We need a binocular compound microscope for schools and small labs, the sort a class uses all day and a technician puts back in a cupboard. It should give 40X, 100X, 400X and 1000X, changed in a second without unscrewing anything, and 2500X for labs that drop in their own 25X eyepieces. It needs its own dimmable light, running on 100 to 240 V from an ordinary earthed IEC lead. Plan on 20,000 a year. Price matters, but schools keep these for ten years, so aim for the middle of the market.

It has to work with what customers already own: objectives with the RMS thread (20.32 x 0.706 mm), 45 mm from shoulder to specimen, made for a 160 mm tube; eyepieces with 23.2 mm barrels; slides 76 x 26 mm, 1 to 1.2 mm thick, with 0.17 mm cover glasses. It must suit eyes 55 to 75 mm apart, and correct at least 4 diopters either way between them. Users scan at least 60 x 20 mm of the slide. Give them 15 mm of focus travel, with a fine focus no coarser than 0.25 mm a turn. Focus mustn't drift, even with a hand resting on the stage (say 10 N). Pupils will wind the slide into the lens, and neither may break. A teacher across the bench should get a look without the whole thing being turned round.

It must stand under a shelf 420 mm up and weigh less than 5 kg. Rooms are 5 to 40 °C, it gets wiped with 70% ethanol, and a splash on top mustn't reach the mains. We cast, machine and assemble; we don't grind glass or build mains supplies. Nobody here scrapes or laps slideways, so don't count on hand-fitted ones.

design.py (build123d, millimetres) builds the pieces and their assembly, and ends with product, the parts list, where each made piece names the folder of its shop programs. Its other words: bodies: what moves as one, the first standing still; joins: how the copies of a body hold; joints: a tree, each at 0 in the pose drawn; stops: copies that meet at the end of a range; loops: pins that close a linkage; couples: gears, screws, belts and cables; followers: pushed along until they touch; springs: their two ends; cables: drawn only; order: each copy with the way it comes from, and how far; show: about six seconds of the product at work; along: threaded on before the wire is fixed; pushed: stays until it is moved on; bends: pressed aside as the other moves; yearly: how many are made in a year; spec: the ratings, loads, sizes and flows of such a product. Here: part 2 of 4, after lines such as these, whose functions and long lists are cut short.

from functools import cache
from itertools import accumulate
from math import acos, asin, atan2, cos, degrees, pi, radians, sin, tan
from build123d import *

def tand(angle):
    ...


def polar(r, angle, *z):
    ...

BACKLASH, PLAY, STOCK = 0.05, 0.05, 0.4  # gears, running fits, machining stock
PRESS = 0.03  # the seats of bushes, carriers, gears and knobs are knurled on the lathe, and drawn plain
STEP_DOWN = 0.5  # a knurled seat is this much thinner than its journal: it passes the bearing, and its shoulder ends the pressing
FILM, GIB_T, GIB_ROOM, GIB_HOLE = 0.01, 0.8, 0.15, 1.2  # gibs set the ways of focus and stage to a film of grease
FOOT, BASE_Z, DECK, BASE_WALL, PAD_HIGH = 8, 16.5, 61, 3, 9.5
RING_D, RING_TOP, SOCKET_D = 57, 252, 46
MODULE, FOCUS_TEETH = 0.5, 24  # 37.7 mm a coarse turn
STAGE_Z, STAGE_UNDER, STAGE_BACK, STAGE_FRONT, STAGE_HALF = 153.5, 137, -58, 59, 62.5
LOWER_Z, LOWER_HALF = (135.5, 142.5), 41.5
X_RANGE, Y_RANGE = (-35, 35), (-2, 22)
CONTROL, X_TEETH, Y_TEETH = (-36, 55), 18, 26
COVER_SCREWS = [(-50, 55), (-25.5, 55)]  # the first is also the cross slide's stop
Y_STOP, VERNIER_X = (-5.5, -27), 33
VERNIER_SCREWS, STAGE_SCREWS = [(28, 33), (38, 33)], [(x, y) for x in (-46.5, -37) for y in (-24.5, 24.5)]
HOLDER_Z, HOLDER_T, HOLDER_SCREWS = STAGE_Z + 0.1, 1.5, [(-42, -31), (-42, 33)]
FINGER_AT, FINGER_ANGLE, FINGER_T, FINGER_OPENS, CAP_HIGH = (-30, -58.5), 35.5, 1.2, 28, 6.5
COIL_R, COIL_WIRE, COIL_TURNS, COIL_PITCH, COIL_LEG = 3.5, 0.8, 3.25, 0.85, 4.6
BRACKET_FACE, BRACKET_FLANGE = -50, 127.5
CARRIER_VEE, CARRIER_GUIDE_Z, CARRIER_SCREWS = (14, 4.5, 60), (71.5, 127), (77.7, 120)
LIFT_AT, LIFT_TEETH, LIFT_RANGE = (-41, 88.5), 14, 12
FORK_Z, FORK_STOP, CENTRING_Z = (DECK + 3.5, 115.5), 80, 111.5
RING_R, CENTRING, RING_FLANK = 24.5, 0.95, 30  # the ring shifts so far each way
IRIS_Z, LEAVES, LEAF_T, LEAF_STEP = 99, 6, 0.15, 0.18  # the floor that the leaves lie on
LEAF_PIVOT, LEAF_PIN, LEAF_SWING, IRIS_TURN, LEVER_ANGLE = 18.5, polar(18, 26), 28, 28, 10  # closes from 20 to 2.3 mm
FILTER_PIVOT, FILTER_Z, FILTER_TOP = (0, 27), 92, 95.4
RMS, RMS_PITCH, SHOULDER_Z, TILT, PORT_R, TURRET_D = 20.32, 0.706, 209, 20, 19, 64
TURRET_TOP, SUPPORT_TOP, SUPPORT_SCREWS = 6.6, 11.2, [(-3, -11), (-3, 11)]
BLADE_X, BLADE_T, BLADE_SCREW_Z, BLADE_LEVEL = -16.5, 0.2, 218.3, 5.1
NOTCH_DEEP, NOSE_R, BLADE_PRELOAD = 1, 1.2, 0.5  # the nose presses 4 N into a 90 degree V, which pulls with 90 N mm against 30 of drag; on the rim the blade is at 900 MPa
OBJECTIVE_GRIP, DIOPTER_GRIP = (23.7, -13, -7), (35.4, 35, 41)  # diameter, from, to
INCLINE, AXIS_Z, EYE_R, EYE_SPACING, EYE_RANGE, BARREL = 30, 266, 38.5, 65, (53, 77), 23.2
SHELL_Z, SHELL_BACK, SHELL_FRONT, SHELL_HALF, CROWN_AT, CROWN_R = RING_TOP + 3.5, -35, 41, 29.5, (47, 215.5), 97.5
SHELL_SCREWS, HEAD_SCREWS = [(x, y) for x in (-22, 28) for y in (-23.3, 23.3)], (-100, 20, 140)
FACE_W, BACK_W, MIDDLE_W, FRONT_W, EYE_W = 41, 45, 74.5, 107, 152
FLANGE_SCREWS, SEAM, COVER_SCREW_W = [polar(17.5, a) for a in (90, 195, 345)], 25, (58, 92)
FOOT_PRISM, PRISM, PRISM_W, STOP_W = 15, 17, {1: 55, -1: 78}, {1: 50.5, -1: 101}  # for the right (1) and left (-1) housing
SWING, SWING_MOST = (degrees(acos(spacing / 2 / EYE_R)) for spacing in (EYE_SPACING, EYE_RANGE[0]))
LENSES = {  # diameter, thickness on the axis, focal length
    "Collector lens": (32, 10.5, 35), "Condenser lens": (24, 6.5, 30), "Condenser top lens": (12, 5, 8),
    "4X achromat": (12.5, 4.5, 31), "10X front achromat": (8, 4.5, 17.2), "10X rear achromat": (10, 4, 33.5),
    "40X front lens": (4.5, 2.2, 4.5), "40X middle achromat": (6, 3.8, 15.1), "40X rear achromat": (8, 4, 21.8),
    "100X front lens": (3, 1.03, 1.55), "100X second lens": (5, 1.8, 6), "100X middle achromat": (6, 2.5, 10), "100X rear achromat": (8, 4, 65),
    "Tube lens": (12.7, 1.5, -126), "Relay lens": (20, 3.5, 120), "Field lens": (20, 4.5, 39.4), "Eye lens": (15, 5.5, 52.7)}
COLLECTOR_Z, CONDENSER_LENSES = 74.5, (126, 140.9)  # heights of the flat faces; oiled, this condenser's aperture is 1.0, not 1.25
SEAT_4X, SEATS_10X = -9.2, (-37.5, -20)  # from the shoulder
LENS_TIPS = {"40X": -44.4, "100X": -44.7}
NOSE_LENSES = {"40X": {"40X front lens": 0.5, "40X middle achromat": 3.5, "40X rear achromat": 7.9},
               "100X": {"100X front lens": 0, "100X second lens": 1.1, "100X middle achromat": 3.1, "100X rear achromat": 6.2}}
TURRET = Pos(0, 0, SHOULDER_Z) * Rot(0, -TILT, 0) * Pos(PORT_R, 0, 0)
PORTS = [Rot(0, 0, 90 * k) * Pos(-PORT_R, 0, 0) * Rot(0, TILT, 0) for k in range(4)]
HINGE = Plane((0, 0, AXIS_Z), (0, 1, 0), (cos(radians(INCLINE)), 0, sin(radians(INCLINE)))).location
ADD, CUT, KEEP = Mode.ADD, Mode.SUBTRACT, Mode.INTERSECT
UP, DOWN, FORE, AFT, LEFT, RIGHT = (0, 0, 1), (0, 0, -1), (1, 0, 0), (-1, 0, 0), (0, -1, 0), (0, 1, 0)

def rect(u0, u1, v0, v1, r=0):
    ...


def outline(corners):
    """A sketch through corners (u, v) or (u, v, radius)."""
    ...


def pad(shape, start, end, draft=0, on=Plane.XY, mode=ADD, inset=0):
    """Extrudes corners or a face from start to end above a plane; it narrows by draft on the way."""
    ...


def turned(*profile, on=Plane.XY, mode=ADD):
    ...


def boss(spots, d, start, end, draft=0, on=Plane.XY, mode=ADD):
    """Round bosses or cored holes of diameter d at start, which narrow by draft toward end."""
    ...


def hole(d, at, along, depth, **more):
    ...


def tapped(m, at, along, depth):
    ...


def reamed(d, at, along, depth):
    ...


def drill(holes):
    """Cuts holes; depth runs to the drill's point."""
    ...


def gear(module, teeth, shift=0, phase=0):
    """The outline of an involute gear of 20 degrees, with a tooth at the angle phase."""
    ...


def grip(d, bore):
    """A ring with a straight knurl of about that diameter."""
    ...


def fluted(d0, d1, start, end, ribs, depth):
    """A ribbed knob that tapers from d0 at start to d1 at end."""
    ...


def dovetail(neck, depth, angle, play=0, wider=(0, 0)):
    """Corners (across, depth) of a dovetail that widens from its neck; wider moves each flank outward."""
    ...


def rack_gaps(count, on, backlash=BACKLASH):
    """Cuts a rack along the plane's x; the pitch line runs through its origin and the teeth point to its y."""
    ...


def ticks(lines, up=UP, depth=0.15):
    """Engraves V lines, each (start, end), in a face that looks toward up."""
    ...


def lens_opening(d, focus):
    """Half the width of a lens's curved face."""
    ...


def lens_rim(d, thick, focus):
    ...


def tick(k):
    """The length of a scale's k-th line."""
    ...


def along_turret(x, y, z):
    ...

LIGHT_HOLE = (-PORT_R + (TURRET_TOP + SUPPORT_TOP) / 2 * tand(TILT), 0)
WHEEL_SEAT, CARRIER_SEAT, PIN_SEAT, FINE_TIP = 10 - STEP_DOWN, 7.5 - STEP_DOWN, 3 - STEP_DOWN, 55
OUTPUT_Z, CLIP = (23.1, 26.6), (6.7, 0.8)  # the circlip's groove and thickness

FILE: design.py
COLLAR_Z, COLLAR_FLATS = 135.7, 13


def control_post_blank():
    with BuildPart() as post:  # M12 x 1 into the stage, M7 x 0.5 for the friction disc
        turned((3 + PLAY, 143.2), (12, 143.2), (12, 138.6), (10.6, 138.6), (10.6, STAGE_UNDER), (14, STAGE_UNDER), (14, COLLAR_Z), (8, COLLAR_Z), (8, 89.2),
               (6.2, 89.2), (6.2, 87.8), (7, 87.8), (7, 84.8), (6.4, 84.5), (3.1, 84.5), (3.1, 114), (3 + PLAY, 114))
    return post.part


def make_control_post():
    with BuildPart() as post:
        add(control_post_blank())
        pad(rect(-8, 8, -COLLAR_FLATS / 2, COLLAR_FLATS / 2), 80, 150, mode=KEEP)  # for a spanner
    return post.part


def spanner_holes(r, z, along, depth):
    """Two holes in a face, for a pin spanner."""
    return [hole(1.5, (0, side * r, z), along, depth) for side in (-1, 1)]


def make_y_barrel():
    with BuildPart() as barrel:
        pad(gear(MODULE, Y_TEETH), 131.3, COLLAR_Z)
        turned((0, 131.3), (11, 131.3), (11, 90.5), (10.4, 90), (0, 90))
        boss([(0, 0)], 8 + PLAY, 89, 136, mode=CUT)
    return barrel.part


DISC_HOLES = spanner_holes(5.1, 85.2, UP, 2.5)


def make_friction_disc():
    with BuildPart() as disc:
        turned((7, 85.2), (13, 85.2), (14, 85.7), (14, 89.2), (7, 89.2))
        drill(DISC_HOLES)
    return disc.part


def make_x_axle():
    with BuildPart() as axle:
        turned((0, 74.8), (PIN_SEAT, 74.8), (PIN_SEAT, 84), (3, 84), (3, 146.8), (0, 146.8))
    return axle.part


def make_x_pinion():
    with BuildPart() as pinion:
        pad(gear(MODULE, X_TEETH), 143.2, 146.8)
        boss([(0, 0)], 3 - PRESS, 143, 147, mode=CUT)
    return pinion.part


def make_y_knob():
    with BuildPart() as knob:
        fluted(26, 25, 78, 97.5, 20, 0.7)
        turned((0, 97), (23.5, 97), (23, 98.5), (0, 98.5))
        turned((0, 78), (21, 78), (20.2, 96), (15, 96), (14.8, 90.5), (11.3, 90.5), (11.1, 95), (11 - PRESS, 95.5), (11 - PRESS, 98.5), (0, 98.5), mode=CUT)
    return knob.part


def make_x_knob():
    with BuildPart() as knob:
        fluted(22.5, 21.7, 77.3, 63, 18, 0.7)
        turned((0, 63.5), (20.2, 63.5), (19.6, 62), (0, 62))
        turned((7.3, 64), (16.8, 64), (17.6, 77.3), (7, 77.3), mode=CUT)
        boss([(0, 0)], 7, 77.3, 84, 0.7)
        turned((0, 84), (PIN_SEAT - PRESS, 84), (PIN_SEAT - PRESS, 74.5), (2.2, 64), (0, 64), mode=CUT)
    return knob.part


def control_room():
    """The inside of the cover, which is open toward the Y rack."""
    x, y = CONTROL
    with BuildPart() as room:
        pad(rect(x - 11, x + 7.6, y - 9, y + 7.6, 1), STAGE_UNDER, 130.8, 1)
        pad(rect(x - 16.5, x + 12.5, y + 3, y + 7.6, 1), STAGE_UNDER, 130.8, 1)
        pad(rect(x - 5.9, x + 5.9, y - 15, y + 5.9, 5.5), STAGE_UNDER, 128, 0.6)
        boss(COVER_SCREWS, 2.9, STAGE_UNDER, 129, 0.6)
    return room.part


def make_control_cover():
    with BuildPart() as cover:
        pad(rect(-54, -22, CONTROL[1] - 3.5, STAGE_HALF + 1.5, 1.5), STAGE_UNDER, 129, 1)
        add(control_room(), mode=CUT)
    return cover.part


def make_vernier_post():
    with BuildPart() as post:
        x, y, top = VERNIER_X, STAGE_HALF + 0.3, STAGE_Z - 0.4  # slide and holder pass over it
        pad(rect(x - 9, x + 9, 28, y + 8.5, 4), LOWER_Z[0], 130.5, 2)
        pad([(x - 9, y, 0.8), (x + 9, y, 0.8), (x + 9, y + 8.5, 4), (x - 9, y + 8.5, 4)], LOWER_Z[0], top, 0.7)
        pad(rect(x - 6.3, x + 6.3, y + 2.4, y + 6.1, 1.5), 130.5, 146, 1.5, mode=CUT)
        boss(VERNIER_SCREWS, 3.8, 130.5, LOWER_Z[0], 2, mode=CUT)
        ticks([((x - 4.5 + 0.9 * k, y, top), (x - 4.5 + 0.9 * k, y + tick(k), top)) for k in range(11)])
    return post.part


# The holder takes a standard slide of 76 x 26 between its right arm and the finger.
# Its back stops are set back, so that the Y travel scans the slide from its front edge to 2.5 from its rear one
SLIDE_EDGE = -Y_RANGE[1] - 2.5
HOLDER = [(-48, 51, 1), (23, 51, 1), (23, 39.5, 1), *[(SLIDE_EDGE + u, y, r) for u, y, r in ((2, 39.5, 0.7), (2, 41.5, 0.8), (-2.5, 41.5, 1.5), (-2.5, 37, 0.8), (0, 37, 1), (0, 28, 1))],
          (-32, 21, 2), (-32, -17, 2), (SLIDE_EDGE, -23, 1), (SLIDE_EDGE, -42, 5), (-21, -67.5, 8), (-39, -67.5, 8), (-39, -48, 3), (-48, -42, 2)]
FINGER = Pos(*FINGER_AT, HOLDER_Z + HOLDER_T + PLAY) * Rot(0, 0, FINGER_ANGLE)
COIL_START = 80  # the angle at which the spring's upper leg leaves its coil for the finger's pin; the lower one bears on the stop pin, close to the holder
COIL_PINS = [(Rot(0, 0, COIL_START + turn) * Pos(COIL_R + COIL_WIRE / 2 + 0.75, way * (COIL_LEG - 1))).position for turn, way in ((0, -1), (COIL_TURNS * 360, 1))]
STOP_PIN = (FINGER * Pos(COIL_PINS[1])).position
HOLDER_HOLES = [hole(2.2, (*FINGER_AT, HOLDER_Z), UP, 3, countersink=4.6), hole(1.5, (STOP_PIN.X, STOP_PIN.Y, HOLDER_Z + HOLDER_T), DOWN, 3)]
TAB_ANGLE, TAB_BEND, TAB_AT, TAB_END, JOGGLE, JOGGLE_AT = -70 - FINGER_ANGLE, 35, 15, 24, 10, (14, 22)


def make_slide_holder():
    with BuildPart() as holder:
        pad(HOLDER, HOLDER_Z, HOLDER_Z + HOLDER_T)
        boss(HOLDER_SCREWS, 3.4, HOLDER_Z, HOLDER_Z + HOLDER_T, mode=CUT)
        drill(HOLDER_HOLES)
    return holder.part


def finger_outline():
    """Blade, the notch round the stop pin, and the thumb tab as it lies before bending."""
    pin = degrees(atan2(COIL_PINS[1].Y, COIL_PINS[1].X))
    notch = [(*polar(r, a), 0.6) for r, a in ((7.6, pin - 7), (4.6, pin - 9.4), (4.6, pin + FINGER_OPENS + 9.4), (7.6, pin + FINGER_OPENS + 7))]
    tab = [(p.X, p.Y, r) for u, v, r in ((TAB_END, -2.2, 0.6), (TAB_END, 2.2, 0.6), (8, 2.2, 2)) for p in [Vector(u, v).rotate(Axis.Z, TAB_ANGLE)]]
    return [(34, -5.5, 40), (69.5, -1.5, 1.3), (69.5, 1.5, 1.3), (30, 3.5, 20), (6, 8, 10), (-8, 8, 7), *notch, *tab]


def bent(start, knee, length, angle, t):
    """From the side: a strip whose underside runs from start to knee, and on at an angle; hard strip takes an inside radius of 4 t."""
    tip, inner = Vector(knee, 0) + polar(length, angle), (4 * t, 5 * t) if angle > 0 else (5 * t, 4 * t)
    return [(start, 0), (knee, 0, inner[1]), (tip.X, tip.Y), tuple(tip + polar(t, angle + 90))[:2], (knee - t * tand(angle / 2), t, inner[0]), (start, t)]


FINGER_HOLES = [hole(1.5, (COIL_PINS[0].X, COIL_PINS[0].Y, FINGER_T), DOWN, 3)]


def make_finger():
    t, (first, second) = FINGER_T, JOGGLE_AT
    drop, skew, side = (second - first) * tand(JOGGLE), t * tand(JOGGLE / 2), Plane.XZ.rotated((0, 0, TAB_ANGLE))
    with BuildPart() as finger:
        pad([(-30, 0), (first, 0, 4 * t), (second, -drop, 5 * t), (75, -drop), (75, t - drop), (second + skew, t - drop, 4 * t), (first + skew, t, 5 * t), (-30, t)], -30, 30, on=Plane.XZ)
        pad(rect(TAB_AT - 3, 40, -5, 5), -5, 5, on=side, mode=CUT)
        pad(bent(TAB_AT - 3, TAB_AT, TAB_END - TAB_AT + 0.4, TAB_BEND, t), -5, 5, on=side)
        pad(finger_outline(), -5, 10, mode=KEEP)
        boss([(0, 0)], 5.15, 0, t, mode=CUT)
        drill(FINGER_HOLES)
    return finger.part


def make_finger_spring():
    with BuildPart() as spring:
        with BuildLine() as path:
            coil = Helix(COIL_PITCH, COIL_PITCH * COIL_TURNS, COIL_R, lefthand=True)
            lead = Line(coil @ 0 - (coil % 0) * COIL_LEG, coil @ 0)
            Line(coil @ 1, coil @ 1 + (coil % 1) * COIL_LEG)
        with BuildSketch(Plane(lead @ 0, z_dir=lead % 0)):
            Circle(COIL_WIRE / 2)
        sweep(path=path.wire())
    return spring.part


CAP_HOLES = [tapped(2, (0, 0, 0), UP, 4.2)]


def cap_casting():
    with BuildPart() as cap:  # its post is the finger's pivot
        turned((0, 0), (5, 0), (5.12, 5.3), (13.8, 5.3), (14.1, 1.5), (16.3, 1.5), (16, 5.6), (14, CAP_HIGH), (0, CAP_HIGH))
    return cap.part


def make_finger_cap():
    with BuildPart() as cap:
        add(cap_casting())
        drill(CAP_HOLES)
    return cap.part


# ---------------------------------------------------------------- condenser
LIFT_PITCH_X, LIFT_RACK_BACK = LIFT_AT[0] - MODULE * LIFT_TEETH / 2, -47.5
LIFT_RACK_Z = (CARRIER_SCREWS[0] - 4, CARRIER_SCREWS[1] + 4)
LIFT_GUIDE_HOLES = [hole(2.7, (LIFT_RACK_BACK, 0, z), AFT, 5) for z in CARRIER_SCREWS]
LIFT_RACK_HOLES = [hole(2.7, (LIFT_PITCH_X + MODULE, 0, z), AFT, 6, **sunk) for z, sunk in zip(CARRIER_SCREWS, ({}, {"countersink": 5.7}))]


def facing_front(x, corners):
    return [(x + depth, y) for y, depth in corners]


def make_condenser_guide():
    with BuildPart() as guide:
        pad(facing_front(BRACKET_FACE, dovetail(*CARRIER_VEE, PLAY)), *CARRIER_GUIDE_Z)
        pad(rect(LIFT_RACK_BACK, -40, -3.6, 3.6), *CARRIER_GUIDE_Z, mode=CUT)
        drill(LIFT_GUIDE_HOLES)
    return guide.part


def make_condenser_rack():
    with BuildPart() as rack:
        pad(rect(LIFT_RACK_BACK, LIFT_PITCH_X + MODULE, -3.5, 3.5), *LIFT_RACK_Z)
        rack_gaps(6, Plane((LIFT_PITCH_X, 0, LIFT_AT[1] + 4 * MODULE * pi), UP, RIGHT))
        drill(LIFT_RACK_HOLES)
    return rack.part


FORK_HOLES = [hole(8.2, (LIFT_AT[0], 15, LIFT_AT[1]), LEFT, 19, flat=True), reamed(5 + PLAY, (LIFT_AT[0], -4, LIFT_AT[1]), LEFT, 14),
              *[tapped(3, polar(40.5, a, CENTRING_Z), polar(-1, a, 0), 12) for a in (-60, 60)], tapped(5, (-27.5, 0, CENTRING_Z), AFT, 18)]  # the plunger is set from behind


@cache
def fork_casting():
    with BuildPart() as fork:
        back, top = BRACKET_FACE + 0.3, FORK_Z[1]
        half = [(back, 15, 1), (-40, 15, 2), (-24, 35, 14), (12, 35, 1), (16.3, 37.3, 1), (24.2, 32.8, 1), (18.9, 23.7, 1), (10, 29.5, 4), (-18, 29.5, 14), (-27.5, 10, 10)]
        pad([*half, *[(x, -y, r) for x, y, r in reversed(half)]], top, top - 8, 1.5)
        pad([(back, -15, 1), (-35.2, -15, 2), (-35.2, 15, 2), (back, 15, 1)], top, FORK_Z[0], 0.6)
        for floor, half in ((-45.9, 6.8), (-44.1, 3.6)):
            pad(rect(-60, floor, -half, half, 1), FORK_Z[0], top, 0.6, mode=CUT)
        # With the condenser low, the two legs land on the deck before the filter holder can touch the lamp, and it rides up its rack
        pad(rect(-60, -25, -3, 3), FORK_Z[0], FORK_STOP, 0.6, mode=CUT)
        for side, web in ((-1, 3.4), (1, 1.5)):
            for start, end in ((top, LIFT_AT[1] + web), (FORK_Z[0], LIFT_AT[1] - web)):
                pad(rect(-43.2, -37.6, side * 8.6 - 4, side * 8.6 + 4, 1.5), start, end, 1.5, mode=CUT)
    return fork.part


def make_condenser_fork():
    with BuildPart() as fork:
        add(fork_casting())
        pad(facing_front(BRACKET_FACE, dovetail(*CARRIER_VEE)), *FORK_Z, mode=CUT)
        pad(rect(-50, LIFT_PITCH_X + 0.8, -4, 4), *FORK_Z, mode=CUT)
        drill(FORK_HOLES)
    return fork.part


LIFT_SEAT = 5 - STEP_DOWN


def make_condenser_pinion():
    with BuildPart() as pinion:  # tapped M3 for the knob's screw
        pad(gear(MODULE, LIFT_TEETH), -4, 4)
        turned((0, 4), (5, 4), (5, 30.5), (LIFT_SEAT, 30.5), (LIFT_SEAT, 37), (3, 37), (3, 30), (2.5, 30), (2.5, 28.5), (0, 27.75))
    return pinion.part


def make_condenser_knob():
    with BuildPart() as knob:
        fluted(21.5, 21, 32, 41, 26, 0.5)
        turned((9.3, 32), (17, 32), (16.7, 37), (9.5, 37), mode=CUT)
        boss([(0, 0)], 9.3, 32, 15.5, 0.7)
        turned((0, 15.5), (5.4, 15.5), (5.1, 30.5), (LIFT_SEAT - PRESS, 30.5), (LIFT_SEAT - PRESS, 37.1), (3.4, 37.1), (3.4, 39.5), (9.5, 39.5), (9.7, 41), (0, 41), mode=CUT)
    return knob.part


CONDENSER_RING_HOLES = [tapped(3, (RING_R, 0, CENTRING_Z + 1), AFT, 10.5)]
# The centring screws and the plunger bear on the flank of a groove, and draw the ring down on the fork
GROOVE_R, FLANK_Z, PLUNGER_NOSE = RING_R - 1, (CENTRING_Z - 1, CENTRING_Z - 1 + 1 / tand(RING_FLANK)), 1.2
FLANK_R = RING_R - (CENTRING_Z - FLANK_Z[0]) * tand(RING_FLANK)


def make_condenser_ring():
    with BuildPart() as ring:
        top = FORK_Z[1]
        turned((32 + PLAY, 107), (2 * RING_R - 1, 107), (2 * RING_R, 107.5), (2 * RING_R, FLANK_Z[0]), (2 * GROOVE_R, FLANK_Z[1]), (2 * GROOVE_R, top), (62, top), (62, top + 1.5), (32 + PLAY, top + 1.5))
        drill(CONDENSER_RING_HOLES)
    return ring.part


def make_condenser_body():
    with BuildPart() as body:  # Abbe condenser
        lower, upper = CONDENSER_LENSES[0], CONDENSER_LENSES[1] - lens_rim(*LENSES["Condenser top lens"])
        turned((24.05, 102.1), (43, 102.1), (43, 104.5), (47, 104.5), (47, 107), (32, 107), (32, 125), (17.6, 130.6), (15, 133), (15, 140), (13.5, 141),
               (12.05, 141), (12.05, upper), (11, upper), (11, 135), (12.6, 133), (19.6, lower), (24.05, lower))
    return body.part


IRIS_TOP, RING_Z, RING_T = 104.5, IRIS_Z + 1.3, 0.8
IRIS_SCREW_ANGLES = (55, 170, 290)
LEVER_SLOT = [polar(r, LEVER_ANGLE + a) for r, a in ((19, -4), (27, -4), (27, IRIS_TURN + 4), (19, IRIS_TURN + 4))]
IRIS_HOLES = [*[tapped(2, polar(23.5, a, 102.9), polar(-1, a, 0), 3) for a in IRIS_SCREW_ANGLES], tapped(3, (*FILTER_PIVOT, FILTER_TOP), UP, 5.5)]


def iris_casting():
    with BuildPart() as case:
        floor = IRIS_Z - 1.8
        turned((20.4, floor), (46.8, floor), (47, IRIS_TOP), (43.2, IRIS_TOP), (43.1, RING_Z), (41.4, RING_Z), (41.3, IRIS_Z), (20.5, IRIS_Z))
        pad(rect(-3.2, 3.2, 22.5, 35, 2), IRIS_TOP, FILTER_TOP, 1)
        boss([polar(LEAF_PIVOT, 360 * k / LEAVES) for k in range(LEAVES)], 1.5, IRIS_Z, RING_Z - 0.1)
        boss([(0, FILTER_PIVOT[1] + 5.8)], 3, FILTER_TOP, FILTER_Z + 1)  # the filter holder's stop
        pad(LEVER_SLOT, IRIS_TOP, RING_Z, 1, mode=CUT)
    return case.part


def make_iris_case():
    with BuildPart() as case:
        add(iris_casting())
        drill(IRIS_HOLES)
    return case.part


def leaf_outline():
    """Its tip lies on the heel of the opposite leaf from the start, so that no two edges meet."""
    inner = [(*polar(10 / cos(radians(13)), a), 6) for a in range(0, 183, 26)]
    outer = [(*polar(16.6 / cos(radians(10)), a), 8) for a in (120, 100, 80, 60)]
    tip = [(*polar(r, a), round_off) for r, a, round_off in ((10.1, 196, 0.5), (12.3, 194, 0.8), (12.8, 170, 8), (13.3, 141, 3), (16.4, 129, 1))]
    return [(16.5, -4.6, 2), (*polar(10.1, -14), 0.5), *inner, *tip, *outer, (*polar(16.8, 42), 2), (*polar(20.3, 32), 2), (*polar(20.5, 14), 15), (LEAF_PIVOT + 1.7, -1.5, 1.5)]


def make_iris_leaf():
    with BuildPart() as leaf:
        pad(leaf_outline(), 0, LEAF_T)
        boss([(LEAF_PIVOT, 0)], 1.6, 0, LEAF_T, mode=CUT)
        boss([LEAF_PIN], 1.5, 0, LEAF_T, mode=CUT)
    return leaf.part


# where a leaf's pin lies in the ring, open and shut
IRIS_SLOT = (Vector(LEAF_PIN), (Rot(0, 0, -IRIS_TURN) * Pos(LEAF_PIVOT, 0) * Rot(0, 0, LEAF_SWING) * Pos(LEAF_PIN[0] - LEAF_PIVOT, LEAF_PIN[1])).position)
IRIS_SLOTS = [[(Rot(0, 0, 360 * k / LEAVES - LEVER_ANGLE) * Pos(IRIS_SLOT[0] + (IRIS_SLOT[1] - IRIS_SLOT[0]) * f)).position for f in (-0.02, 1.04)] for k in range(LEAVES)]
LEVER_KNEE, LEVER_DROOP, LEVER_LONG = 26.5, 40, 7


def make_iris_ring():
    with BuildPart() as ring:
        with BuildSketch():
            Circle(21.4)
            Circle(10.5, mode=CUT)
            for a, b in IRIS_SLOTS:
                SlotCenterPoint((a + b) / 2, a, 1.65, mode=CUT)
        extrude(amount=RING_T)
        pad(bent(21, LEVER_KNEE, LEVER_LONG, -LEVER_DROOP, RING_T), -1.5, 1.5, on=Plane.XZ)
    return ring.part


def make_filter_holder():
    with BuildPart() as holder:
        top = FILTER_TOP
        turned((29, FILTER_Z), (36.5, FILTER_Z), (38, top), (32.4, top), (32.3, top - 2.2), (29, top - 2.2))
        pad(rect(-3.5, 3.5, 17, FILTER_PIVOT[1]), top, FILTER_Z, 1)
        boss([FILTER_PIVOT], 13.4, top, FILTER_Z, 1)
        notch = [Vector(FILTER_PIVOT) + polar(r, a) for r, a in ((4.2, 111), (9, 99.6), (11, 45), (9, -9.6), (4.2, -21), *[(4.2, a) for a in (12, 45, 78)])]
        pad([(p.X, p.Y) for p in notch], FILTER_Z, top, 0.6, mode=CUT)
        boss([FILTER_PIVOT], 4.25, FILTER_Z, top, 0.6, mode=CUT)
        pad(rect(-2, 2, -22.5, -17.5, 1), top, top - 2, 1)  # finger tab
    return holder.part


def make_blue_filter():
    with BuildPart() as disc:
        boss([(0, 0)], 32, 0, 2)
    return disc.part


# ---------------------------------------------------------------- nosepiece and objectives
HUB_D, HUB_Z = 11, TURRET_TOP - 11.4
LUG = Plane(TURRET.inverse() * Plane((BLADE_X, 0, BLADE_SCREW_Z), RIGHT, AFT).location)
SUPPORT_HOLES = [tapped(5, (0, 0, TURRET_TOP + 0.05), UP, 11.5), *[tapped(3, (x, y, SUPPORT_TOP), DOWN, 5) for x, y in SUPPORT_SCREWS],
                 *[hole(1.6, (LUG.location * Pos(y, 0)).position, -LUG.z_dir, 6, tap=2, tap_depth=5.3) for y in (-2.8, 2.8)]]


@cache
def support_casting():
    with BuildPart() as support:
        under, top = TURRET_TOP + 0.05 - STOCK, SUPPORT_TOP
        turned((0, under), (HUB_D, under), (HUB_D + 1, TURRET_TOP + 1.5), (57, TURRET_TOP + 1.5), (58, under), (TURRET_D - 1, under), (TURRET_D - 1.6, top, 0.8),
               (8.9, top), (8.7, top + 5), (0, top + 5))
        boss([LIGHT_HOLE], 17, under, top, 2, mode=CUT)
        boss([(0, 0)], 3.7, top + 5, under + 1, 2, mode=CUT)
        lug = [(TURRET.inverse() * Pos(x, 0, z)).position for x, z in ((BLADE_X, 212.5), (BLADE_X, 220.3), (-14, 220.3), (-10.5, 216.5), (-10.5, 214.7))]
        loft([Pos(0, y) * Plane.XZ.location * outline([(p.X, p.Z) for p in lug]) for y in (-6, 6)])
    return support.part


def make_nosepiece_support():
    with BuildPart() as support:
        add(support_casting())
        split(bisect_by=Plane.XY.offset(TURRET_TOP + 0.05))
        drill(SUPPORT_HOLES)
    return support.part


NOTCH_ROOT, RIM_TOP = TURRET_D / 2 - NOTCH_DEEP, TURRET_TOP - 0.1

def turret_blank():
    with BuildPart() as turret:  # it bears on its hub alone; the rim runs clear of the support
        hub = TURRET_TOP + PLAY - FILM
        cone = lambda d: (d, (d / 2 - PORT_R) * tand(TILT) - 1.3)
        turned((6 + PLAY, HUB_Z), (2 * (PORT_R + (HUB_Z + 1.3) / tand(TILT)), HUB_Z), cone(TURRET_D - 1), (TURRET_D, 3.8), (TURRET_D, RIM_TOP), (HUB_D, RIM_TOP), (HUB_D, hub), (6 + PLAY, hub))
    return turret.part


def make_turret():
    with BuildPart() as turret:
        add(turret_blank())
        for port in PORTS:  # RMS nosepiece threads
            turned((0, -4), (22.6, -4), (22.6, 0), (RMS, 0), (RMS, 12), (0, 12), on=Plane(port), mode=CUT)
        for k in range(len(PORTS)):
            pad([(NOTCH_ROOT, 0, 0.5), (NOTCH_ROOT + 3, -3), (NOTCH_ROOT + 3, 3)], 0, TURRET_TOP, on=Plane.XY.rotated((0, 0, 90 * k)), mode=CUT)
    return turret.part


# The blade hangs from the lug, and its foot is bent in square to the rim. Radii are the turret's: of the knee, and of the corner that the nose is rounded from.
BLADE_TOP, BLADE_BEND, BLADE_HALF, NOSE_HALF_ANGLE = BLADE_SCREW_Z + 2.5, 90 + TILT, 2.25, 35
KNEE_R = PORT_R - (BLADE_X - BLADE_T + BLADE_LEVEL * sin(radians(TILT))) / cos(radians(TILT))
NOSE_CORNER = NOTCH_ROOT + NOSE_R / sin(radians(45)) - NOSE_R / sin(radians(NOSE_HALF_ANGLE)) - BLADE_PRELOAD
BLADE_LONG, NOSE_LONG = BLADE_TOP - along_turret(-KNEE_R, 0, BLADE_LEVEL).Z, BLADE_HALF / tand(NOSE_HALF_ANGLE)
BLADE_FLAT = Plane((BLADE_X - BLADE_T, 0, BLADE_TOP), DOWN, FORE)


def blade_outline(*end):
    """Flat, from the top (u = 0) down; end: one side of the rest."""
    side = [(0, -5.5, 1), (5, -5.5, 1), (BLADE_LONG - 2.5, -BLADE_HALF, 1), *end]
    return [*side, *[(u, -v, r) for u, v, r in reversed(side) if v]]


def make_detent_blade():
    with BuildPart() as blade:  # its nose is drawn into the turret's notch by its preload
        pad(bent(0, BLADE_LONG, 1.5, BLADE_BEND, BLADE_T), -6, 6, on=Plane(BLADE_FLAT.origin, DOWN, LEFT))
        pad(blade_outline((BLADE_LONG + 1, -BLADE_HALF, 0)), -1, 5, on=BLADE_FLAT, mode=KEEP)
        side = [(1.45 - KNEE_R, -BLADE_HALF), (-NOSE_CORNER - NOSE_LONG, -BLADE_HALF)]
        pad([*side, (-NOSE_CORNER, 0, NOSE_R), *[(u, -v) for u, v in reversed(side)]], BLADE_LEVEL, BLADE_LEVEL + BLADE_T, on=Plane(TURRET))
        boss([(BLADE_TOP - BLADE_SCREW_Z, y) for y in (-2.8, 2.8)], 2.2, -1, 1, on=BLADE_FLAT, mode=CUT)
    return blade.part


def objective(*body):
    """The RMS objective thread, shoulder (z = 0) and knurl that all four share, with the rest of the outline."""
    turned((RMS - 1, 4), (RMS, 3.5), (RMS, 1.2), (RMS - 1, 1.2), (RMS - 1, 0), (22.2, 0), (22.2, -7), (21.8, -7), (21.8, -14), (21.2, -14), (21.2, -15), (21.8, -15), (21.8, -17), (21, -17), *body)
    pad(grip(OBJECTIVE_GRIP[0], 21), *OBJECTIVE_GRIP[1:])


def make_objective_4x():
    with BuildPart() as barrel:
        objective((21, -27.3), (19.6, -28), (9, -28), (9, SEAT_4X), (12.55, SEAT_4X), (12.55, -4), (16, -4), (16, 4))
    return barrel.part


def make_objective_10x():
    with BuildPart() as barrel:
        front, rear = SEATS_10X
        objective((21, -31), (19.8, -31), (19.8, -37), (18, -38), (11, -38), (9, -39), (6, -39), (6, front), (8.05, front), (8.05, rear), (10.05, rear), (10.05, -15), (16, -15), (16, 4))
    return barrel.part


def make_sprung_barrel():
    with BuildPart() as barrel:  # M17 x 0.5 inside the top
        objective((21, -33), (19.8, -33), (19.8, -38.7), (18.2, -39.5), (14.1, -39.5), (14.1, -38), (16 + PLAY, -38), (16 + PLAY, STOP_Z), (17.3, STOP_Z), (17.3, STOP_Z + 1), (17, STOP_Z + 1), (17, -0.5), (17.3, -0.5), (17.3, 4))
    return barrel.part


NOSE_TOP, NOSE_GIVES, STOP_Z = -24, 2.5, -4.5
NOSE_TIPS = {"40X": (4, 1.3, 2.6), "100X": (3.5, 2, 2.3)}  # the flat, the height of the cone, and the bore
OIL_SEAT = lens_rim(*LENSES["100X front lens"])


def nose_bores(power):
    """Diameter and floor of each bore that is sunk from behind, the narrowest first."""
    seats = [(LENSES[name][0] + PLAY, high) for name, high in NOSE_LENSES[power].items()]
    return [(d, LENS_TIPS[power] + high) for d, high in (seats if power == "40X" else [(3.2, 0.6), *seats[1:]])]


def make_lens_cell(power):
    """The sprung nose of the 40X and the 100X."""
    with BuildPart() as cell:
        tip, (flat, cone, bore) = LENS_TIPS[power], NOSE_TIPS[power]
        turned((bore, NOSE_TOP), (16, NOSE_TOP), (16, -38), (14, -38), (14, -41.5), (11, -41.5), (11, tip + cone), (flat, tip), (bore, tip))
        for d, floor in nose_bores(power):
            boss([(0, 0)], d, floor, NOSE_TOP, mode=CUT)
        if power == "100X":  # its front lens is cemented in from outside, and is wiped with the tip
            boss([(0, 0)], LENSES["100X front lens"][0] + PLAY, tip, tip + OIL_SEAT, mode=CUT)
    return cell.part


STOP_HOLES = spanner_holes(6.5, -0.5, DOWN, 2.5)


def make_spring_stop():
    with BuildPart() as stop:
        turned((9.5, -0.5), (17, -0.5), (17, STOP_Z), (12, STOP_Z), (12, NOSE_TOP + NOSE_GIVES), (9.5, NOSE_TOP + NOSE_GIVES))
        drill(STOP_HOLES)
    return stop.part


NOSE_SPRING = {"wire": 0.8, "outer": 15, "active_coils": 5, "free_length": 27, "fitted_length": STOP_Z - NOSE_TOP}


def make_nose_spring():
    with BuildPart() as spring:
        outer, inner, length = NOSE_SPRING["outer"], NOSE_SPRING["outer"] - 2 * NOSE_SPRING["wire"], NOSE_SPRING["fitted_length"]
        turned((inner, 0), (outer, 0), (outer, length), (inner, length))
    return spring.part


# ---------------------------------------------------------------- head
PRISM_Z = AXIS_Z - 2.5 * FOOT_PRISM * tand(INCLINE)  # the inclining prism's foot
VEE_Z, TUBE_LENS_SEAT, SHELL = RING_TOP - 4, LENSES["Tube lens"][0] + PLAY, rect(SHELL_BACK, SHELL_FRONT, -SHELL_HALF, SHELL_HALF, 5)


@cache
def head_plate_casting():
    with BuildPart() as plate:
        pad(SHELL, SHELL_Z, RING_TOP - STOCK, 2, inset=2.7)
        boss([(0, 0)], SOCKET_D + 1, RING_TOP, PRISM_Z - 2, 1.5)
        turned((0, SHELL_Z), (37.5, SHELL_Z), (36.8, PRISM_Z, 1), (12, PRISM_Z), (11.8, PRISM_Z - 2), (0, PRISM_Z - 2), mode=CUT)
        for side in (-1, 1):  # fences for the inclining prism
            pad(rect(-6, 6, *sorted(side * (FOOT_PRISM / 2 + v) for v in (PLAY, 2)), 0.5), PRISM_Z, PRISM_Z + 2, 2)
        drill([hole(2.7, (x, y, RING_TOP), UP, 6, countersink=5.7) for x, y in SHELL_SCREWS])
    return plate.part


def make_head_plate():
    with BuildPart() as plate:  # ring dovetail
        add(head_plate_casting())
        d = SOCKET_D - 2 * PLAY
        turned((d, 235), (d, VEE_Z - 1.7), (d - 3.4, VEE_Z), (d - 3.4, RING_TOP), (120, RING_TOP), (120, 235), mode=CUT)
        boss([(0, 0)], TUBE_LENS_SEAT, PRISM_Z - 2, PRISM_Z, mode=CUT)
    return plate.part


CROWN = Plane((CROWN_AT[0], 0, CROWN_AT[1]), FORE, RIGHT)
SHELL_HOLES = [*[tapped(2.5, (x, y, SHELL_Z), UP, 5.5) for x, y in SHELL_SCREWS], hole(17.5, (HINGE * Pos(0, 0, FACE_W)).position, -Plane(HINGE).z_dir, 11),
               *[tapped(2, (HINGE * Pos(x, y, FACE_W)).position, -Plane(HINGE).z_dir, 6) for x, y in FLANGE_SCREWS]]


def crowned(inset=0, on=CROWN, mode=KEEP):
    """The head's back: an arc from the side, arched across."""
    r = CROWN_R - inset
    with BuildSketch() as arch:
        with BuildLine():
            ThreePointArc((r - 8.8, -42), (r, 0), (r - 8.8, 42))
            Polyline((r - 8.8, 42), (30, 42), (30, -42), (r - 8.8, -42))
        make_face()
    revolve(on.location * Plane.XZ.location * arch.face(), Axis(on.origin, on.z_dir), mode=mode)


def shell_body(inset=0):
    with BuildPart() as body:
        pad(SHELL, RING_TOP + 0.6, 320, 1.5, inset=inset)
        crowned(inset)
        split(bisect_by=Plane(HINGE).offset(FACE_W + STOCK - 1.8 * inset), keep=Keep.BOTTOM)
        if not inset:
            fillet([e for e in body.edges() if e.bounding_box().min.Z > SHELL_Z], 2)
    return body.part


@cache
def shell_room():
    with BuildPart() as room:
        add(shell_body(2.5))
        for x, y in SHELL_SCREWS:  # ribs for the screws
            pad(rect(x - 3.3, x + 3.3, *sorted((0.86 * y, 1.5 * y)), 2.5), 312, SHELL_Z, 0.6, mode=CUT)
    return room.part


@cache
def shell_casting():
    with BuildPart() as shell:
        add(shell_body())
        add(shell_room(), mode=CUT)
    return shell.part


def make_head_shell():
    with BuildPart() as shell:
        add(shell_casting())
        split(bisect_by=Plane(HINGE).offset(FACE_W), keep=Keep.BOTTOM)
        drill(SHELL_HOLES)
    return shell.part


TRIM = Pos(CROWN_AT[0], 0, CROWN_AT[1]) * Rot(0, -37, 0)
TRIM_AXIS = Plane((0, 0, 0), FORE, RIGHT)


def make_head_trim():
    with BuildPart() as trim:
        pad([(-35.5, -26, 6), (33, -25, 5), (33, 25, 5), (-35.5, 26, 6)], 80, 105, 1)
        crowned(-1.8, TRIM_AXIS)
        crowned(0, TRIM_AXIS, CUT)
    return trim.part


TUBE_D, TUBE_BORE, TUBE_END, WASHER_W = 28, 23, FRONT_W + 4.4, 1
FLANGE_W = BACK_W - WASHER_W
FLANGE_HOLES = [hole(2.2, (x, y, FLANGE_W), DOWN, 6, countersink=4.6) for x, y in FLANGE_SCREWS]
STOP_HALF = TUBE_D / 2 * sin(radians(SWING_MOST / 2) + asin(3 / TUBE_D))  # half the length of a stop slot
WINDOWS = {side: rect(-1.3, 20, w - 0.8, w + PRISM + 0.8, 1.5) for side, w in PRISM_W.items()}


def hinge_tube_blank():
    with BuildPart() as tube:  # M27 x 0.75 for the hinge nut; a relay lens sits in its foot
        turned((17.5, FACE_W), (42, FACE_W), (42, FLANGE_W), (TUBE_D, FLANGE_W), (TUBE_D, FRONT_W + WASHER_W), (25.8, FRONT_W + WASHER_W), (25.8, FRONT_W + 2.2), (27, FRONT_W + 2.2),
               (27, TUBE_END), (TUBE_BORE, TUBE_END), (TUBE_BORE, BACK_W + 2), (20.05, BACK_W + 2), (20.05, FACE_W + 1.5), (17.5, FACE_W + 1.5), on=Plane.XY.rotated((0, 0, -90)))
    return tube.part


def make_hinge_tube():
    with BuildPart() as tube:
        add(hinge_tube_blank())
        for side in (-1, 1):  # windows for the prisms, slots for the stop screws
            pad([(side * u, w, r) for u, w, r in WINDOWS[side]], 15, -PRISM / 2 - 0.4, on=Plane.XZ, mode=CUT)
            pad(rect(-STOP_HALF, STOP_HALF, STOP_W[side] - 2, STOP_W[side] + 2, 1.5), 15, 8, on=Plane.XZ, mode=CUT)
        drill(FLANGE_HOLES)
    return tube.part


DISC_TOP = FRONT_W + 6.4
EYE_SCALE = [tuple(polar(r, 90 + side * (90 + degrees(acos(spacing / 2 / EYE_R))), DISC_TOP) for r in (20, 20 - tick(spacing - 55) - 1)) for side in (-1, 1) for spacing in range(55, 76, 2)]


NUT_D, NUT_Z = 35.5, (FRONT_W + WASHER_W, TUBE_END + 0.5)
NUT_HOLES = spanner_holes(15.6, NUT_Z[1], DOWN, 2.5)


def make_hinge_nut():
    with BuildPart() as nut:  # sets the friction of the hinge
        turned((27, NUT_Z[0]), (NUT_D, NUT_Z[0]), (NUT_D, NUT_Z[1]), (27, NUT_Z[1]))
        drill(NUT_HOLES)
    return nut.part


def make_scale_disc():
    with BuildPart() as disc:  # a cap: it is turned to read true, and glued on the nut
        turned((NUT_D + 0.3, NUT_Z[0]), (40, NUT_Z[0]), (39.7, DISC_TOP, 0.6), (0, DISC_TOP), (0, NUT_Z[1]), (NUT_D + 0.1, NUT_Z[1]))
        ticks(EYE_SCALE)
    return disc.part


HOUSING = [(6, -5.2), (23.5, -22, 3), (SEAM, -22), (60.5, -21.4, 21), (60.5, 21.4, 21), (SEAM, 22), (6, 18.5)]
COVER = [(SEAM - 10, -22.17), *HOUSING[3:5], (SEAM - 10, 22.17)]
PLATE_W, HOUSING_DRAFT, KNUCKLE_D = FRONT_W - 4, 0.8, 39
SEAM_FACE = [(SEAM - 0.7, PLATE_W), (SEAM, BACK_W - 1), (75, BACK_W - 2), (75, PLATE_W + 0.9)]


def knuckle(side):
    return (MIDDLE_W, BACK_W) if side > 0 else (FRONT_W + STOCK, MIDDLE_W)


def sided(side, a, b, w):
    return (side * a, b, w)


def housing_holes(side):
    stop = -90 + SWING_MOST / 2
    return [*[tapped(2, sided(side, SEAM + 3, -21, w), RIGHT, 6) for w in COVER_SCREW_W],
            tapped(3, sided(side, *polar(KNUCKLE_D / 2, stop), STOP_W[side]), sided(side, *polar(-1, stop), 0), 7)]


# Collimation: the prisms are cemented on a collimator; then each eyetube is shifted by up to 0.6 until the two images are one, and clamped from inside
EYETUBE_SCREWS = [polar(12.5, a) for a in (-105, 0, 105)]


def collimating_holes(side):
    """They start on the drafted underside of the housing's front plate."""
    (x0, w0), *_, (x1, w1) = SEAM_FACE
    return [hole(3.2, sided(side, EYE_R + a, b, w0 + (w1 - w0) * (EYE_R + a - 1.5 - x0) / (x1 - x0)), UP, 6) for a, b in EYETUBE_SCREWS]


def cover_body(inset=0):
    with BuildPart() as body:
        pad(COVER, FRONT_W + STOCK, BACK_W, HOUSING_DRAFT, inset=inset)
        back = BACK_W + 0.2 + 1.2 * inset
        pad([(SEAM - 12, back - 0.2), (33, back + 0.2), (62, back + 26), (62, 110), (SEAM - 12, 110)], -30, 30, on=Plane.XZ, mode=KEEP)
    return body.part


def prism_room(side):
    """What the side core forms: the room under the cover, less its two tongues, and the prism's seat."""
    with BuildPart() as tongues:
        add(cover_body(1.7))
        split(bisect_by=Plane.YZ.offset(SEAM + 6), keep=Keep.BOTTOM)
    with BuildPart() as hollow:
        pad([(-16.3, 50, 2), (16.3, 50, 2), (16.3, PLATE_W - 0.9), (-16.3, PLATE_W - 0.9)], SEAM + 7, 9, 2, on=Plane.YZ)
        pad([(9, -4), (22, -16.5), (40, -17), (40, 17), (22, 17), (9, 14)], BACK_W, FRONT_W, mode=KEEP)
        boss([(0, 0)], KNUCKLE_D + 5.5, BACK_W, FRONT_W, mode=CUT)
    with BuildPart() as room:
        pad(SEAM_FACE, -30, 30, on=Plane.XZ)
        add(tongues.part, mode=CUT)
        add(hollow.part)
        half, w = PRISM / 2 + 0.25, PRISM_W[side] + PRISM / 2
        pad(rect(-half, half, w - half, w + half), 23, 9.5, 0.8, on=Plane.YZ)
    return room.part


def hinge_core(side):
    """The cored bore, and the room for the other housing's knuckle."""
    with BuildPart() as core:
        boss([(0, 0)], TUBE_D - 0.6, *knuckle(side), 0.7)
        boss([(0, 0)], KNUCKLE_D + 1.5, *((FRONT_W + STOCK, MIDDLE_W) if side > 0 else (BACK_W, MIDDLE_W)), HOUSING_DRAFT)
    return core.part


@cache
def housing_casting(side):
    with BuildPart() as housing:
        pad(HOUSING, FRONT_W + STOCK, BACK_W, HOUSING_DRAFT)
        boss([(0, 0)], KNUCKLE_D, *knuckle(side), HOUSING_DRAFT)
        add([prism_room(side), hinge_core(side)], mode=CUT)
        boss([(EYE_R, 0)], 19.5, FRONT_W + STOCK, PLATE_W - 1, 3, mode=CUT)
        if side < 0:
            mirror(about=Plane.YZ, mode=Mode.REPLACE)
    return housing.part


def make_prism_housing(side):
    with BuildPart() as housing:
        add(housing_casting(side))
        split(bisect_by=Plane.XY.offset(FRONT_W), keep=Keep.BOTTOM)
        boss([(0, 0)], TUBE_D + PLAY, BACK_W, FRONT_W, mode=CUT)
        drill(housing_holes(side) + collimating_holes(side))
    return housing.part


def cover_holes(side):
    return [hole(2.2, sided(side, SEAM + 3, (FRONT_W + STOCK - w) * tand(HOUSING_DRAFT) - 21.95, w), RIGHT, 3.5, countersink=4.6) for w in COVER_SCREW_W]


@cache
def cover_moulding(side):
    with BuildPart() as cover:
        add(cover_body())
        pad([(a + 0.1, w - 0.1) for a, w in SEAM_FACE], -30, 30, on=Plane.XZ, mode=KEEP)
        add(cover_body(1.6), mode=CUT)
        if side < 0:
            mirror(about=Plane.YZ, mode=Mode.REPLACE)
    return cover.part


def make_prism_cover(side):
    with BuildPart() as cover:
        add(cover_moulding(side))
        drill(cover_holes(side))
    return cover.part


def eyetube_holes(side):
    return [tapped(2, sided(side, a, b, 0), UP, 5.5) for a, b in EYETUBE_SCREWS]


def eyetube(side, *body):
    """The foot of an eyetube (z = 0 on the housing), with the rest of the outline."""
    turned((BARREL + PLAY, 20), (19, 20), (19, 0), (36.5, 0), (36.5, 3.5), (35.5, 4), (29.5, 4), *body)
    drill(eyetube_holes(side))


EYE_TOP, DIOPTER_STEP, DIOPTER_GROOVE, DIOPTER_TRAVEL = EYE_W - FRONT_W, 17.5, 19, 3.2
DIOPTER_PITCH, DIOPTER_STARTS, ONE_DIOPTER = 2, 5, 25 ** 2 / 1000  # a square thread, with a diopter to each tick of 22.5 degrees
DIOPTER_LEAD, HELIX_D, SLEEVE_CREST = DIOPTER_PITCH * DIOPTER_STARTS, 28, 26.8
TUBE_GROOVE, SLEEVE_GROOVE = (26.6, 29, 1 + PLAY, 21.5), (26, HELIX_D + PLAY, 1, 20.5)  # diameters, width, and the height at which each starts on the x axis
INDEX = {way: [Vector(way) * 14.75 + (0, 0, z) for z in (6.5, DIOPTER_STEP - DIOPTER_TRAVEL)] for way in (FORE, AFT, RIGHT)}  # the lines that eye spacing and diopter are read at


def make_right_eyetube():
    with BuildPart() as tube:
        eyetube(1, (29.5, EYE_TOP - 11), (32.5, EYE_TOP - 11), (32.5, EYE_TOP - 0.8), (31, EYE_TOP), (BARREL + PLAY, EYE_TOP))
        ticks([INDEX[AFT]], AFT)
    return tube.part


def helix_grooves(inner, outer, wide, z):
    """Cuts a turn of every start of the diopter thread."""
    with BuildSketch(Plane.XY.offset(z)) as sector:
        Polygon((0, 0), *[polar(outer, side * 180 * wide / DIOPTER_LEAD) for side in (-1, 1)], align=None)
        Circle(outer / 2, mode=KEEP)
        Circle(inner / 2, mode=CUT)
    groove = Solid.extrude_linear_with_rotation(sector.sketch.face(), (0, 0, z), (0, 0, DIOPTER_LEAD), 360)
    for k in range(DIOPTER_STARTS):
        add(Rot(0, 0, 360 * k / DIOPTER_STARTS) * groove, mode=CUT)


def left_eyetube_blank():
    with BuildPart() as tube:  # the walls of the neck stop the diopter sleeve and its screw
        low, high = DIOPTER_STEP - DIOPTER_TRAVEL, DIOPTER_GROOVE + DIOPTER_TRAVEL + 1
        eyetube(-1, (29.5, low), (25.8, low), (25.8, high), (HELIX_D, high), (HELIX_D, 29), (26, 30), (BARREL + PLAY, 30))
    return tube.part


def make_left_eyetube():
    with BuildPart() as tube:
        add(left_eyetube_blank())
        helix_grooves(*TUBE_GROOVE)
        for way in (FORE, RIGHT):
            ticks([INDEX[way]], way)
    return tube.part


DIOPTER_HOLES = [tapped(2, (0, -16.25, DIOPTER_GROOVE), RIGHT, 3.5)]
DIOPTER_SKIRT, DIOPTER_TICKS = 16, [polar(16.6, 90 + 360 * k * ONE_DIOPTER / DIOPTER_LEAD) for k in range(-5, 6)]


def diopter_blank():
    with BuildPart() as sleeve:
        crown, low, high = DIOPTER_GRIP
        turned((29.6, DIOPTER_SKIRT), (32.5, DIOPTER_SKIRT), (32.5, low), (crown, low), (crown, high), (30, high), (30, EYE_TOP), (BARREL + PLAY, EYE_TOP), (BARREL + PLAY, 38),
               (28.3, 38), (28.3, 28.8), (SLEEVE_CREST, 28.8), (SLEEVE_CREST, 22.2), (28.3, 22.2), (28.3, DIOPTER_STEP), (29.6, DIOPTER_STEP))
    return sleeve.part


def make_diopter_sleeve():
    with BuildPart() as sleeve:
        add(diopter_blank())
        helix_grooves(*SLEEVE_GROOVE)
        pad(Face(Wire.make_circle(20), [grip(DIOPTER_GRIP[0], 31).outer_wire()]), *DIOPTER_GRIP[1:], mode=CUT)  # the knurl
        boss(DIOPTER_TICKS, 1, DIOPTER_SKIRT, DIOPTER_SKIRT + 2.5, mode=CUT)
        drill(DIOPTER_HOLES)
    return sleeve.part


EYEPIECE_TOP = 28


def make_eyepiece():
    with BuildPart() as body:  # z = 0 is its shoulder
        top = EYEPIECE_TOP
        turned((21, -20), (22.6, -20), (BARREL - 0.03, -19.5), (BARREL - 0.03, 0), (28, 0), (28, top - 0.6), (26.8, top), (15.5, top), (13.5, top - 1), (13.5, top - 1.5), (15.05, top - 1.5),
               (15.05, top - 8), (18, top - 8), (18, 15), (20.05, 15), (20.05, -8), (21, -8))
    return body.part


def make_field_stop():
    with BuildPart() as stop:  # 18 mm field, 10 mm under the shoulder
        turned((18, -10.5), (21 - PLAY, -10.5), (21 - PLAY, -8), (19.5, -8), (18, -10))
    return stop.part


# ---------------------------------------------------------------- bought parts
@cache
def make_screw(kind, m, length):
    """Pan, cap, countersunk, set, cone-point or wide slotted; the head bears on z = 0 and the shank points down."""
    kind = "pan" if kind == "tapping" else kind
    with BuildPart() as screw:
        d, high = {"pan": ({2: 4, 2.5: 5}.get(m, 5.6), 0.8 * m), "cap": ({2.5: 4.5, 3: 5.5, 4: 7}.get(m), m), "sunk": (2.24 * m, 0), "wide": (3 * m, 0.5 * m)}.get(kind, (m, 0))
        point = (0.01, 0.5 * m) if kind == "cone" else (0.76 * m, 0.12 * m)
        head = {"pan": [(m, 0), (d, 0), (d, 0.45 * high), (0.6 * d, high)], "sunk": [(m, -0.62 * m), (d, 0)]}.get(kind, [(m, 0), (d, 0), (d, high)] if high else [(m, 0)])
        turned((0, -length), (point[0], -length), (m, point[1] - length), *head, (0, high))
        with BuildSketch(Plane.XY.offset(high)):
            if kind in ("cone", "wide"):
                Rectangle(d + 1, 0.18 * m)
            elif kind == "pan":
                Rectangle(m, 0.2 * m)
                Rectangle(0.2 * m, m)
            else:
                RegularPolygon({"cap": 0.45, "sunk": 0.36}.get(kind, 0.28) * m, 6)
        extrude(amount=-0.35 * m, mode=CUT)
    return screw.part


def make_shoulder_screw(d, length, m, thread, head, high, drive):
    """drive: the corners of its slot or socket."""
    with BuildPart() as screw:
        turned((0, -length - thread), (m, -length - thread), (m, -length), (d, -length), (d, 0), (head, 0), (head, high), (0, high))
        pad(drive, high / 2, high, mode=CUT)
    return screw.part


def make_thumb_screw(head, high, length):
    with BuildPart() as screw:
        fluted(head, head, 0, high, 16, 0.3)
        turned((0, 0), (3, 0), (3, 0.3 - length), (2.4, -length), (0, -length))
    return screw.part


def make_knurled_nut():
    with BuildPart() as nut:
        fluted(6.5, 6.5, 0, 3.5, 16, 0.3)
        boss([(0, 0)], 3, 0, 3.5, mode=CUT)
    return nut.part


def make_washer(bore, outside, high):
    with BuildPart() as washer:  # waves and teeth are drawn flat, at their working height
        turned((bore, 0), (outside, 0), (outside, high), (bore, high))
    return washer.part


def make_pin(d, length):
    with BuildPart() as pin:
        boss([(0, 0)], d, 0, length)
    return pin.part


def make_circlip():
    with BuildPart() as clip:
        groove, thick = CLIP
        with BuildSketch():
            with Locations((0, 0.3)):
                Circle(groove / 2 + 1.1)
            with Locations((0, -4.6)):
                RectangleRounded(5.4, 3.4, 1)
            Circle(groove / 2, mode=CUT)
            Rectangle(1, 8, align=(Align.CENTER, Align.MAX), mode=CUT)
            with Locations((-1.6, -5), (1.6, -5)):
                Circle(0.6, mode=CUT)
        extrude(amount=thick)
    return clip.part


def make_plunger():
    with BuildPart() as plunger:  # drawn as one piece, with its pin pressed in to the ring's flank
        centre = RING_R + CENTRING - FLANK_R - PLUNGER_NOSE / cos(radians(RING_FLANK))
        turned((0, -18), (5, -18), (5, 0), (2 * PLUNGER_NOSE, 0), (2 * PLUNGER_NOSE, centre + PLUNGER_NOSE, PLUNGER_NOSE - 0.01), (0, centre + PLUNGER_NOSE))
        pad(rect(-3, 3, -0.4, 0.4), -18, -17.1, mode=CUT)
    return plunger.part


def make_lens(d, thick, focus):
    """Flat on z = 0, and curved above within a flat rim."""
    with BuildPart() as lens:
        with BuildSketch(Plane.XZ):
            with BuildLine():
                edge = (lens_opening(d, focus), lens_rim(d, thick, focus))
                Polyline((0, thick), (0, 0), (d / 2, 0), (d / 2, edge[1]), edge)
                TangentArc((0, thick), edge, tangent=(1, 0))
            make_face()
        revolve(axis=Axis.Z)
    return lens.part


def make_inclining_prism():
    with BuildPart() as prism:
        half = FOOT_PRISM / 2
        pad([(-half, 0), (half, 0), (-half, FOOT_PRISM / tand(INCLINE))], -half, half, on=Plane.XZ)
    return prism.part


def make_side_prism(splitter):
    """A rhomboid, with its corners ground off in the hinge tube. The splitter has a block on its exit, so that both eyes look through the same length of glass."""
    with BuildPart() as prism:
        half = PRISM / 2
        top = [(EYE_R + half, 2 * PRISM), (EYE_R - half, 2 * PRISM), (EYE_R - half, PRISM), (-half, PRISM)] if splitter else [(half, PRISM)]
        pad([(-half, 0), (EYE_R - half, 0), (EYE_R + half, PRISM), *top], -half, half, on=Plane.XZ)
        for side in (-1, 1):
            pad([(-half, side * (half - 1.6)), (-half, side * half), (1.6 - half, side * half)], 0, PRISM, mode=CUT)
    return prism.part


def make_foot():
    with BuildPart() as foot:
        turned((3.3, 0), (15, 0), (12.5, -FOOT, 1), (6.8, -FOOT), (6.8, -2.2), (3.3, -2.2))
    return foot.part


def make_inlet():
    with BuildPart() as inlet:  # C14, lying on its side, with a fuse drawer
        pad(rect(-18, 18, -15.5, 15.5, 2), 0, 3)
        pad(rect(-15.8, 15.8, -13.55, 13.55, 2), 0, -24)
        pad([(-3.3, -12.3), (8.3, -12.3), (13.3, -7.3), (13.3, 7.3), (8.3, 12.3), (-3.3, 12.3)], 3, -13.5, mode=CUT)
        pad(rect(-14, -6, -12, 12), 3, 2, mode=CUT)
        for x, y in INLET_PINS:
            pad(rect(x - 2, x + 2, y - 1, y + 1), -13.5, 1.5)
            pad(rect(x - 3.15, x + 3.15, y - 0.4, y + 0.4), -24, -32)
        for side in (-1, 1):
            pad([(side * 15.5, -3.1), (side * 16.7, -3.1), (side * 15.5, -10)], -4, 4, on=Plane.XZ)
    return inlet.part


INLET_PINS = [(3, -7), (3, 7), (7, 0)]
# Inside the bought switch, the rocker's sprung plunger sits in the greased V of the contact blade and throws it over centre, from its rest to the fixed contact
ROCKER_Z, ROCKER_TILT, STEM_LONG, CUP_R, CUP_LONG = 1, 10, 5.3, 1.5, 5.5
SWITCH_TABS, SWITCH_WELL, STRIP_HALF = (0, 7), (-8.45, 8.45), 2.4
FULCRUM_Z, VEE_HALF, CONTACT_T, CONTACT_WING, SWITCH_FLOOR = -9, 35, 0.5, (4, 3.2), -11.3
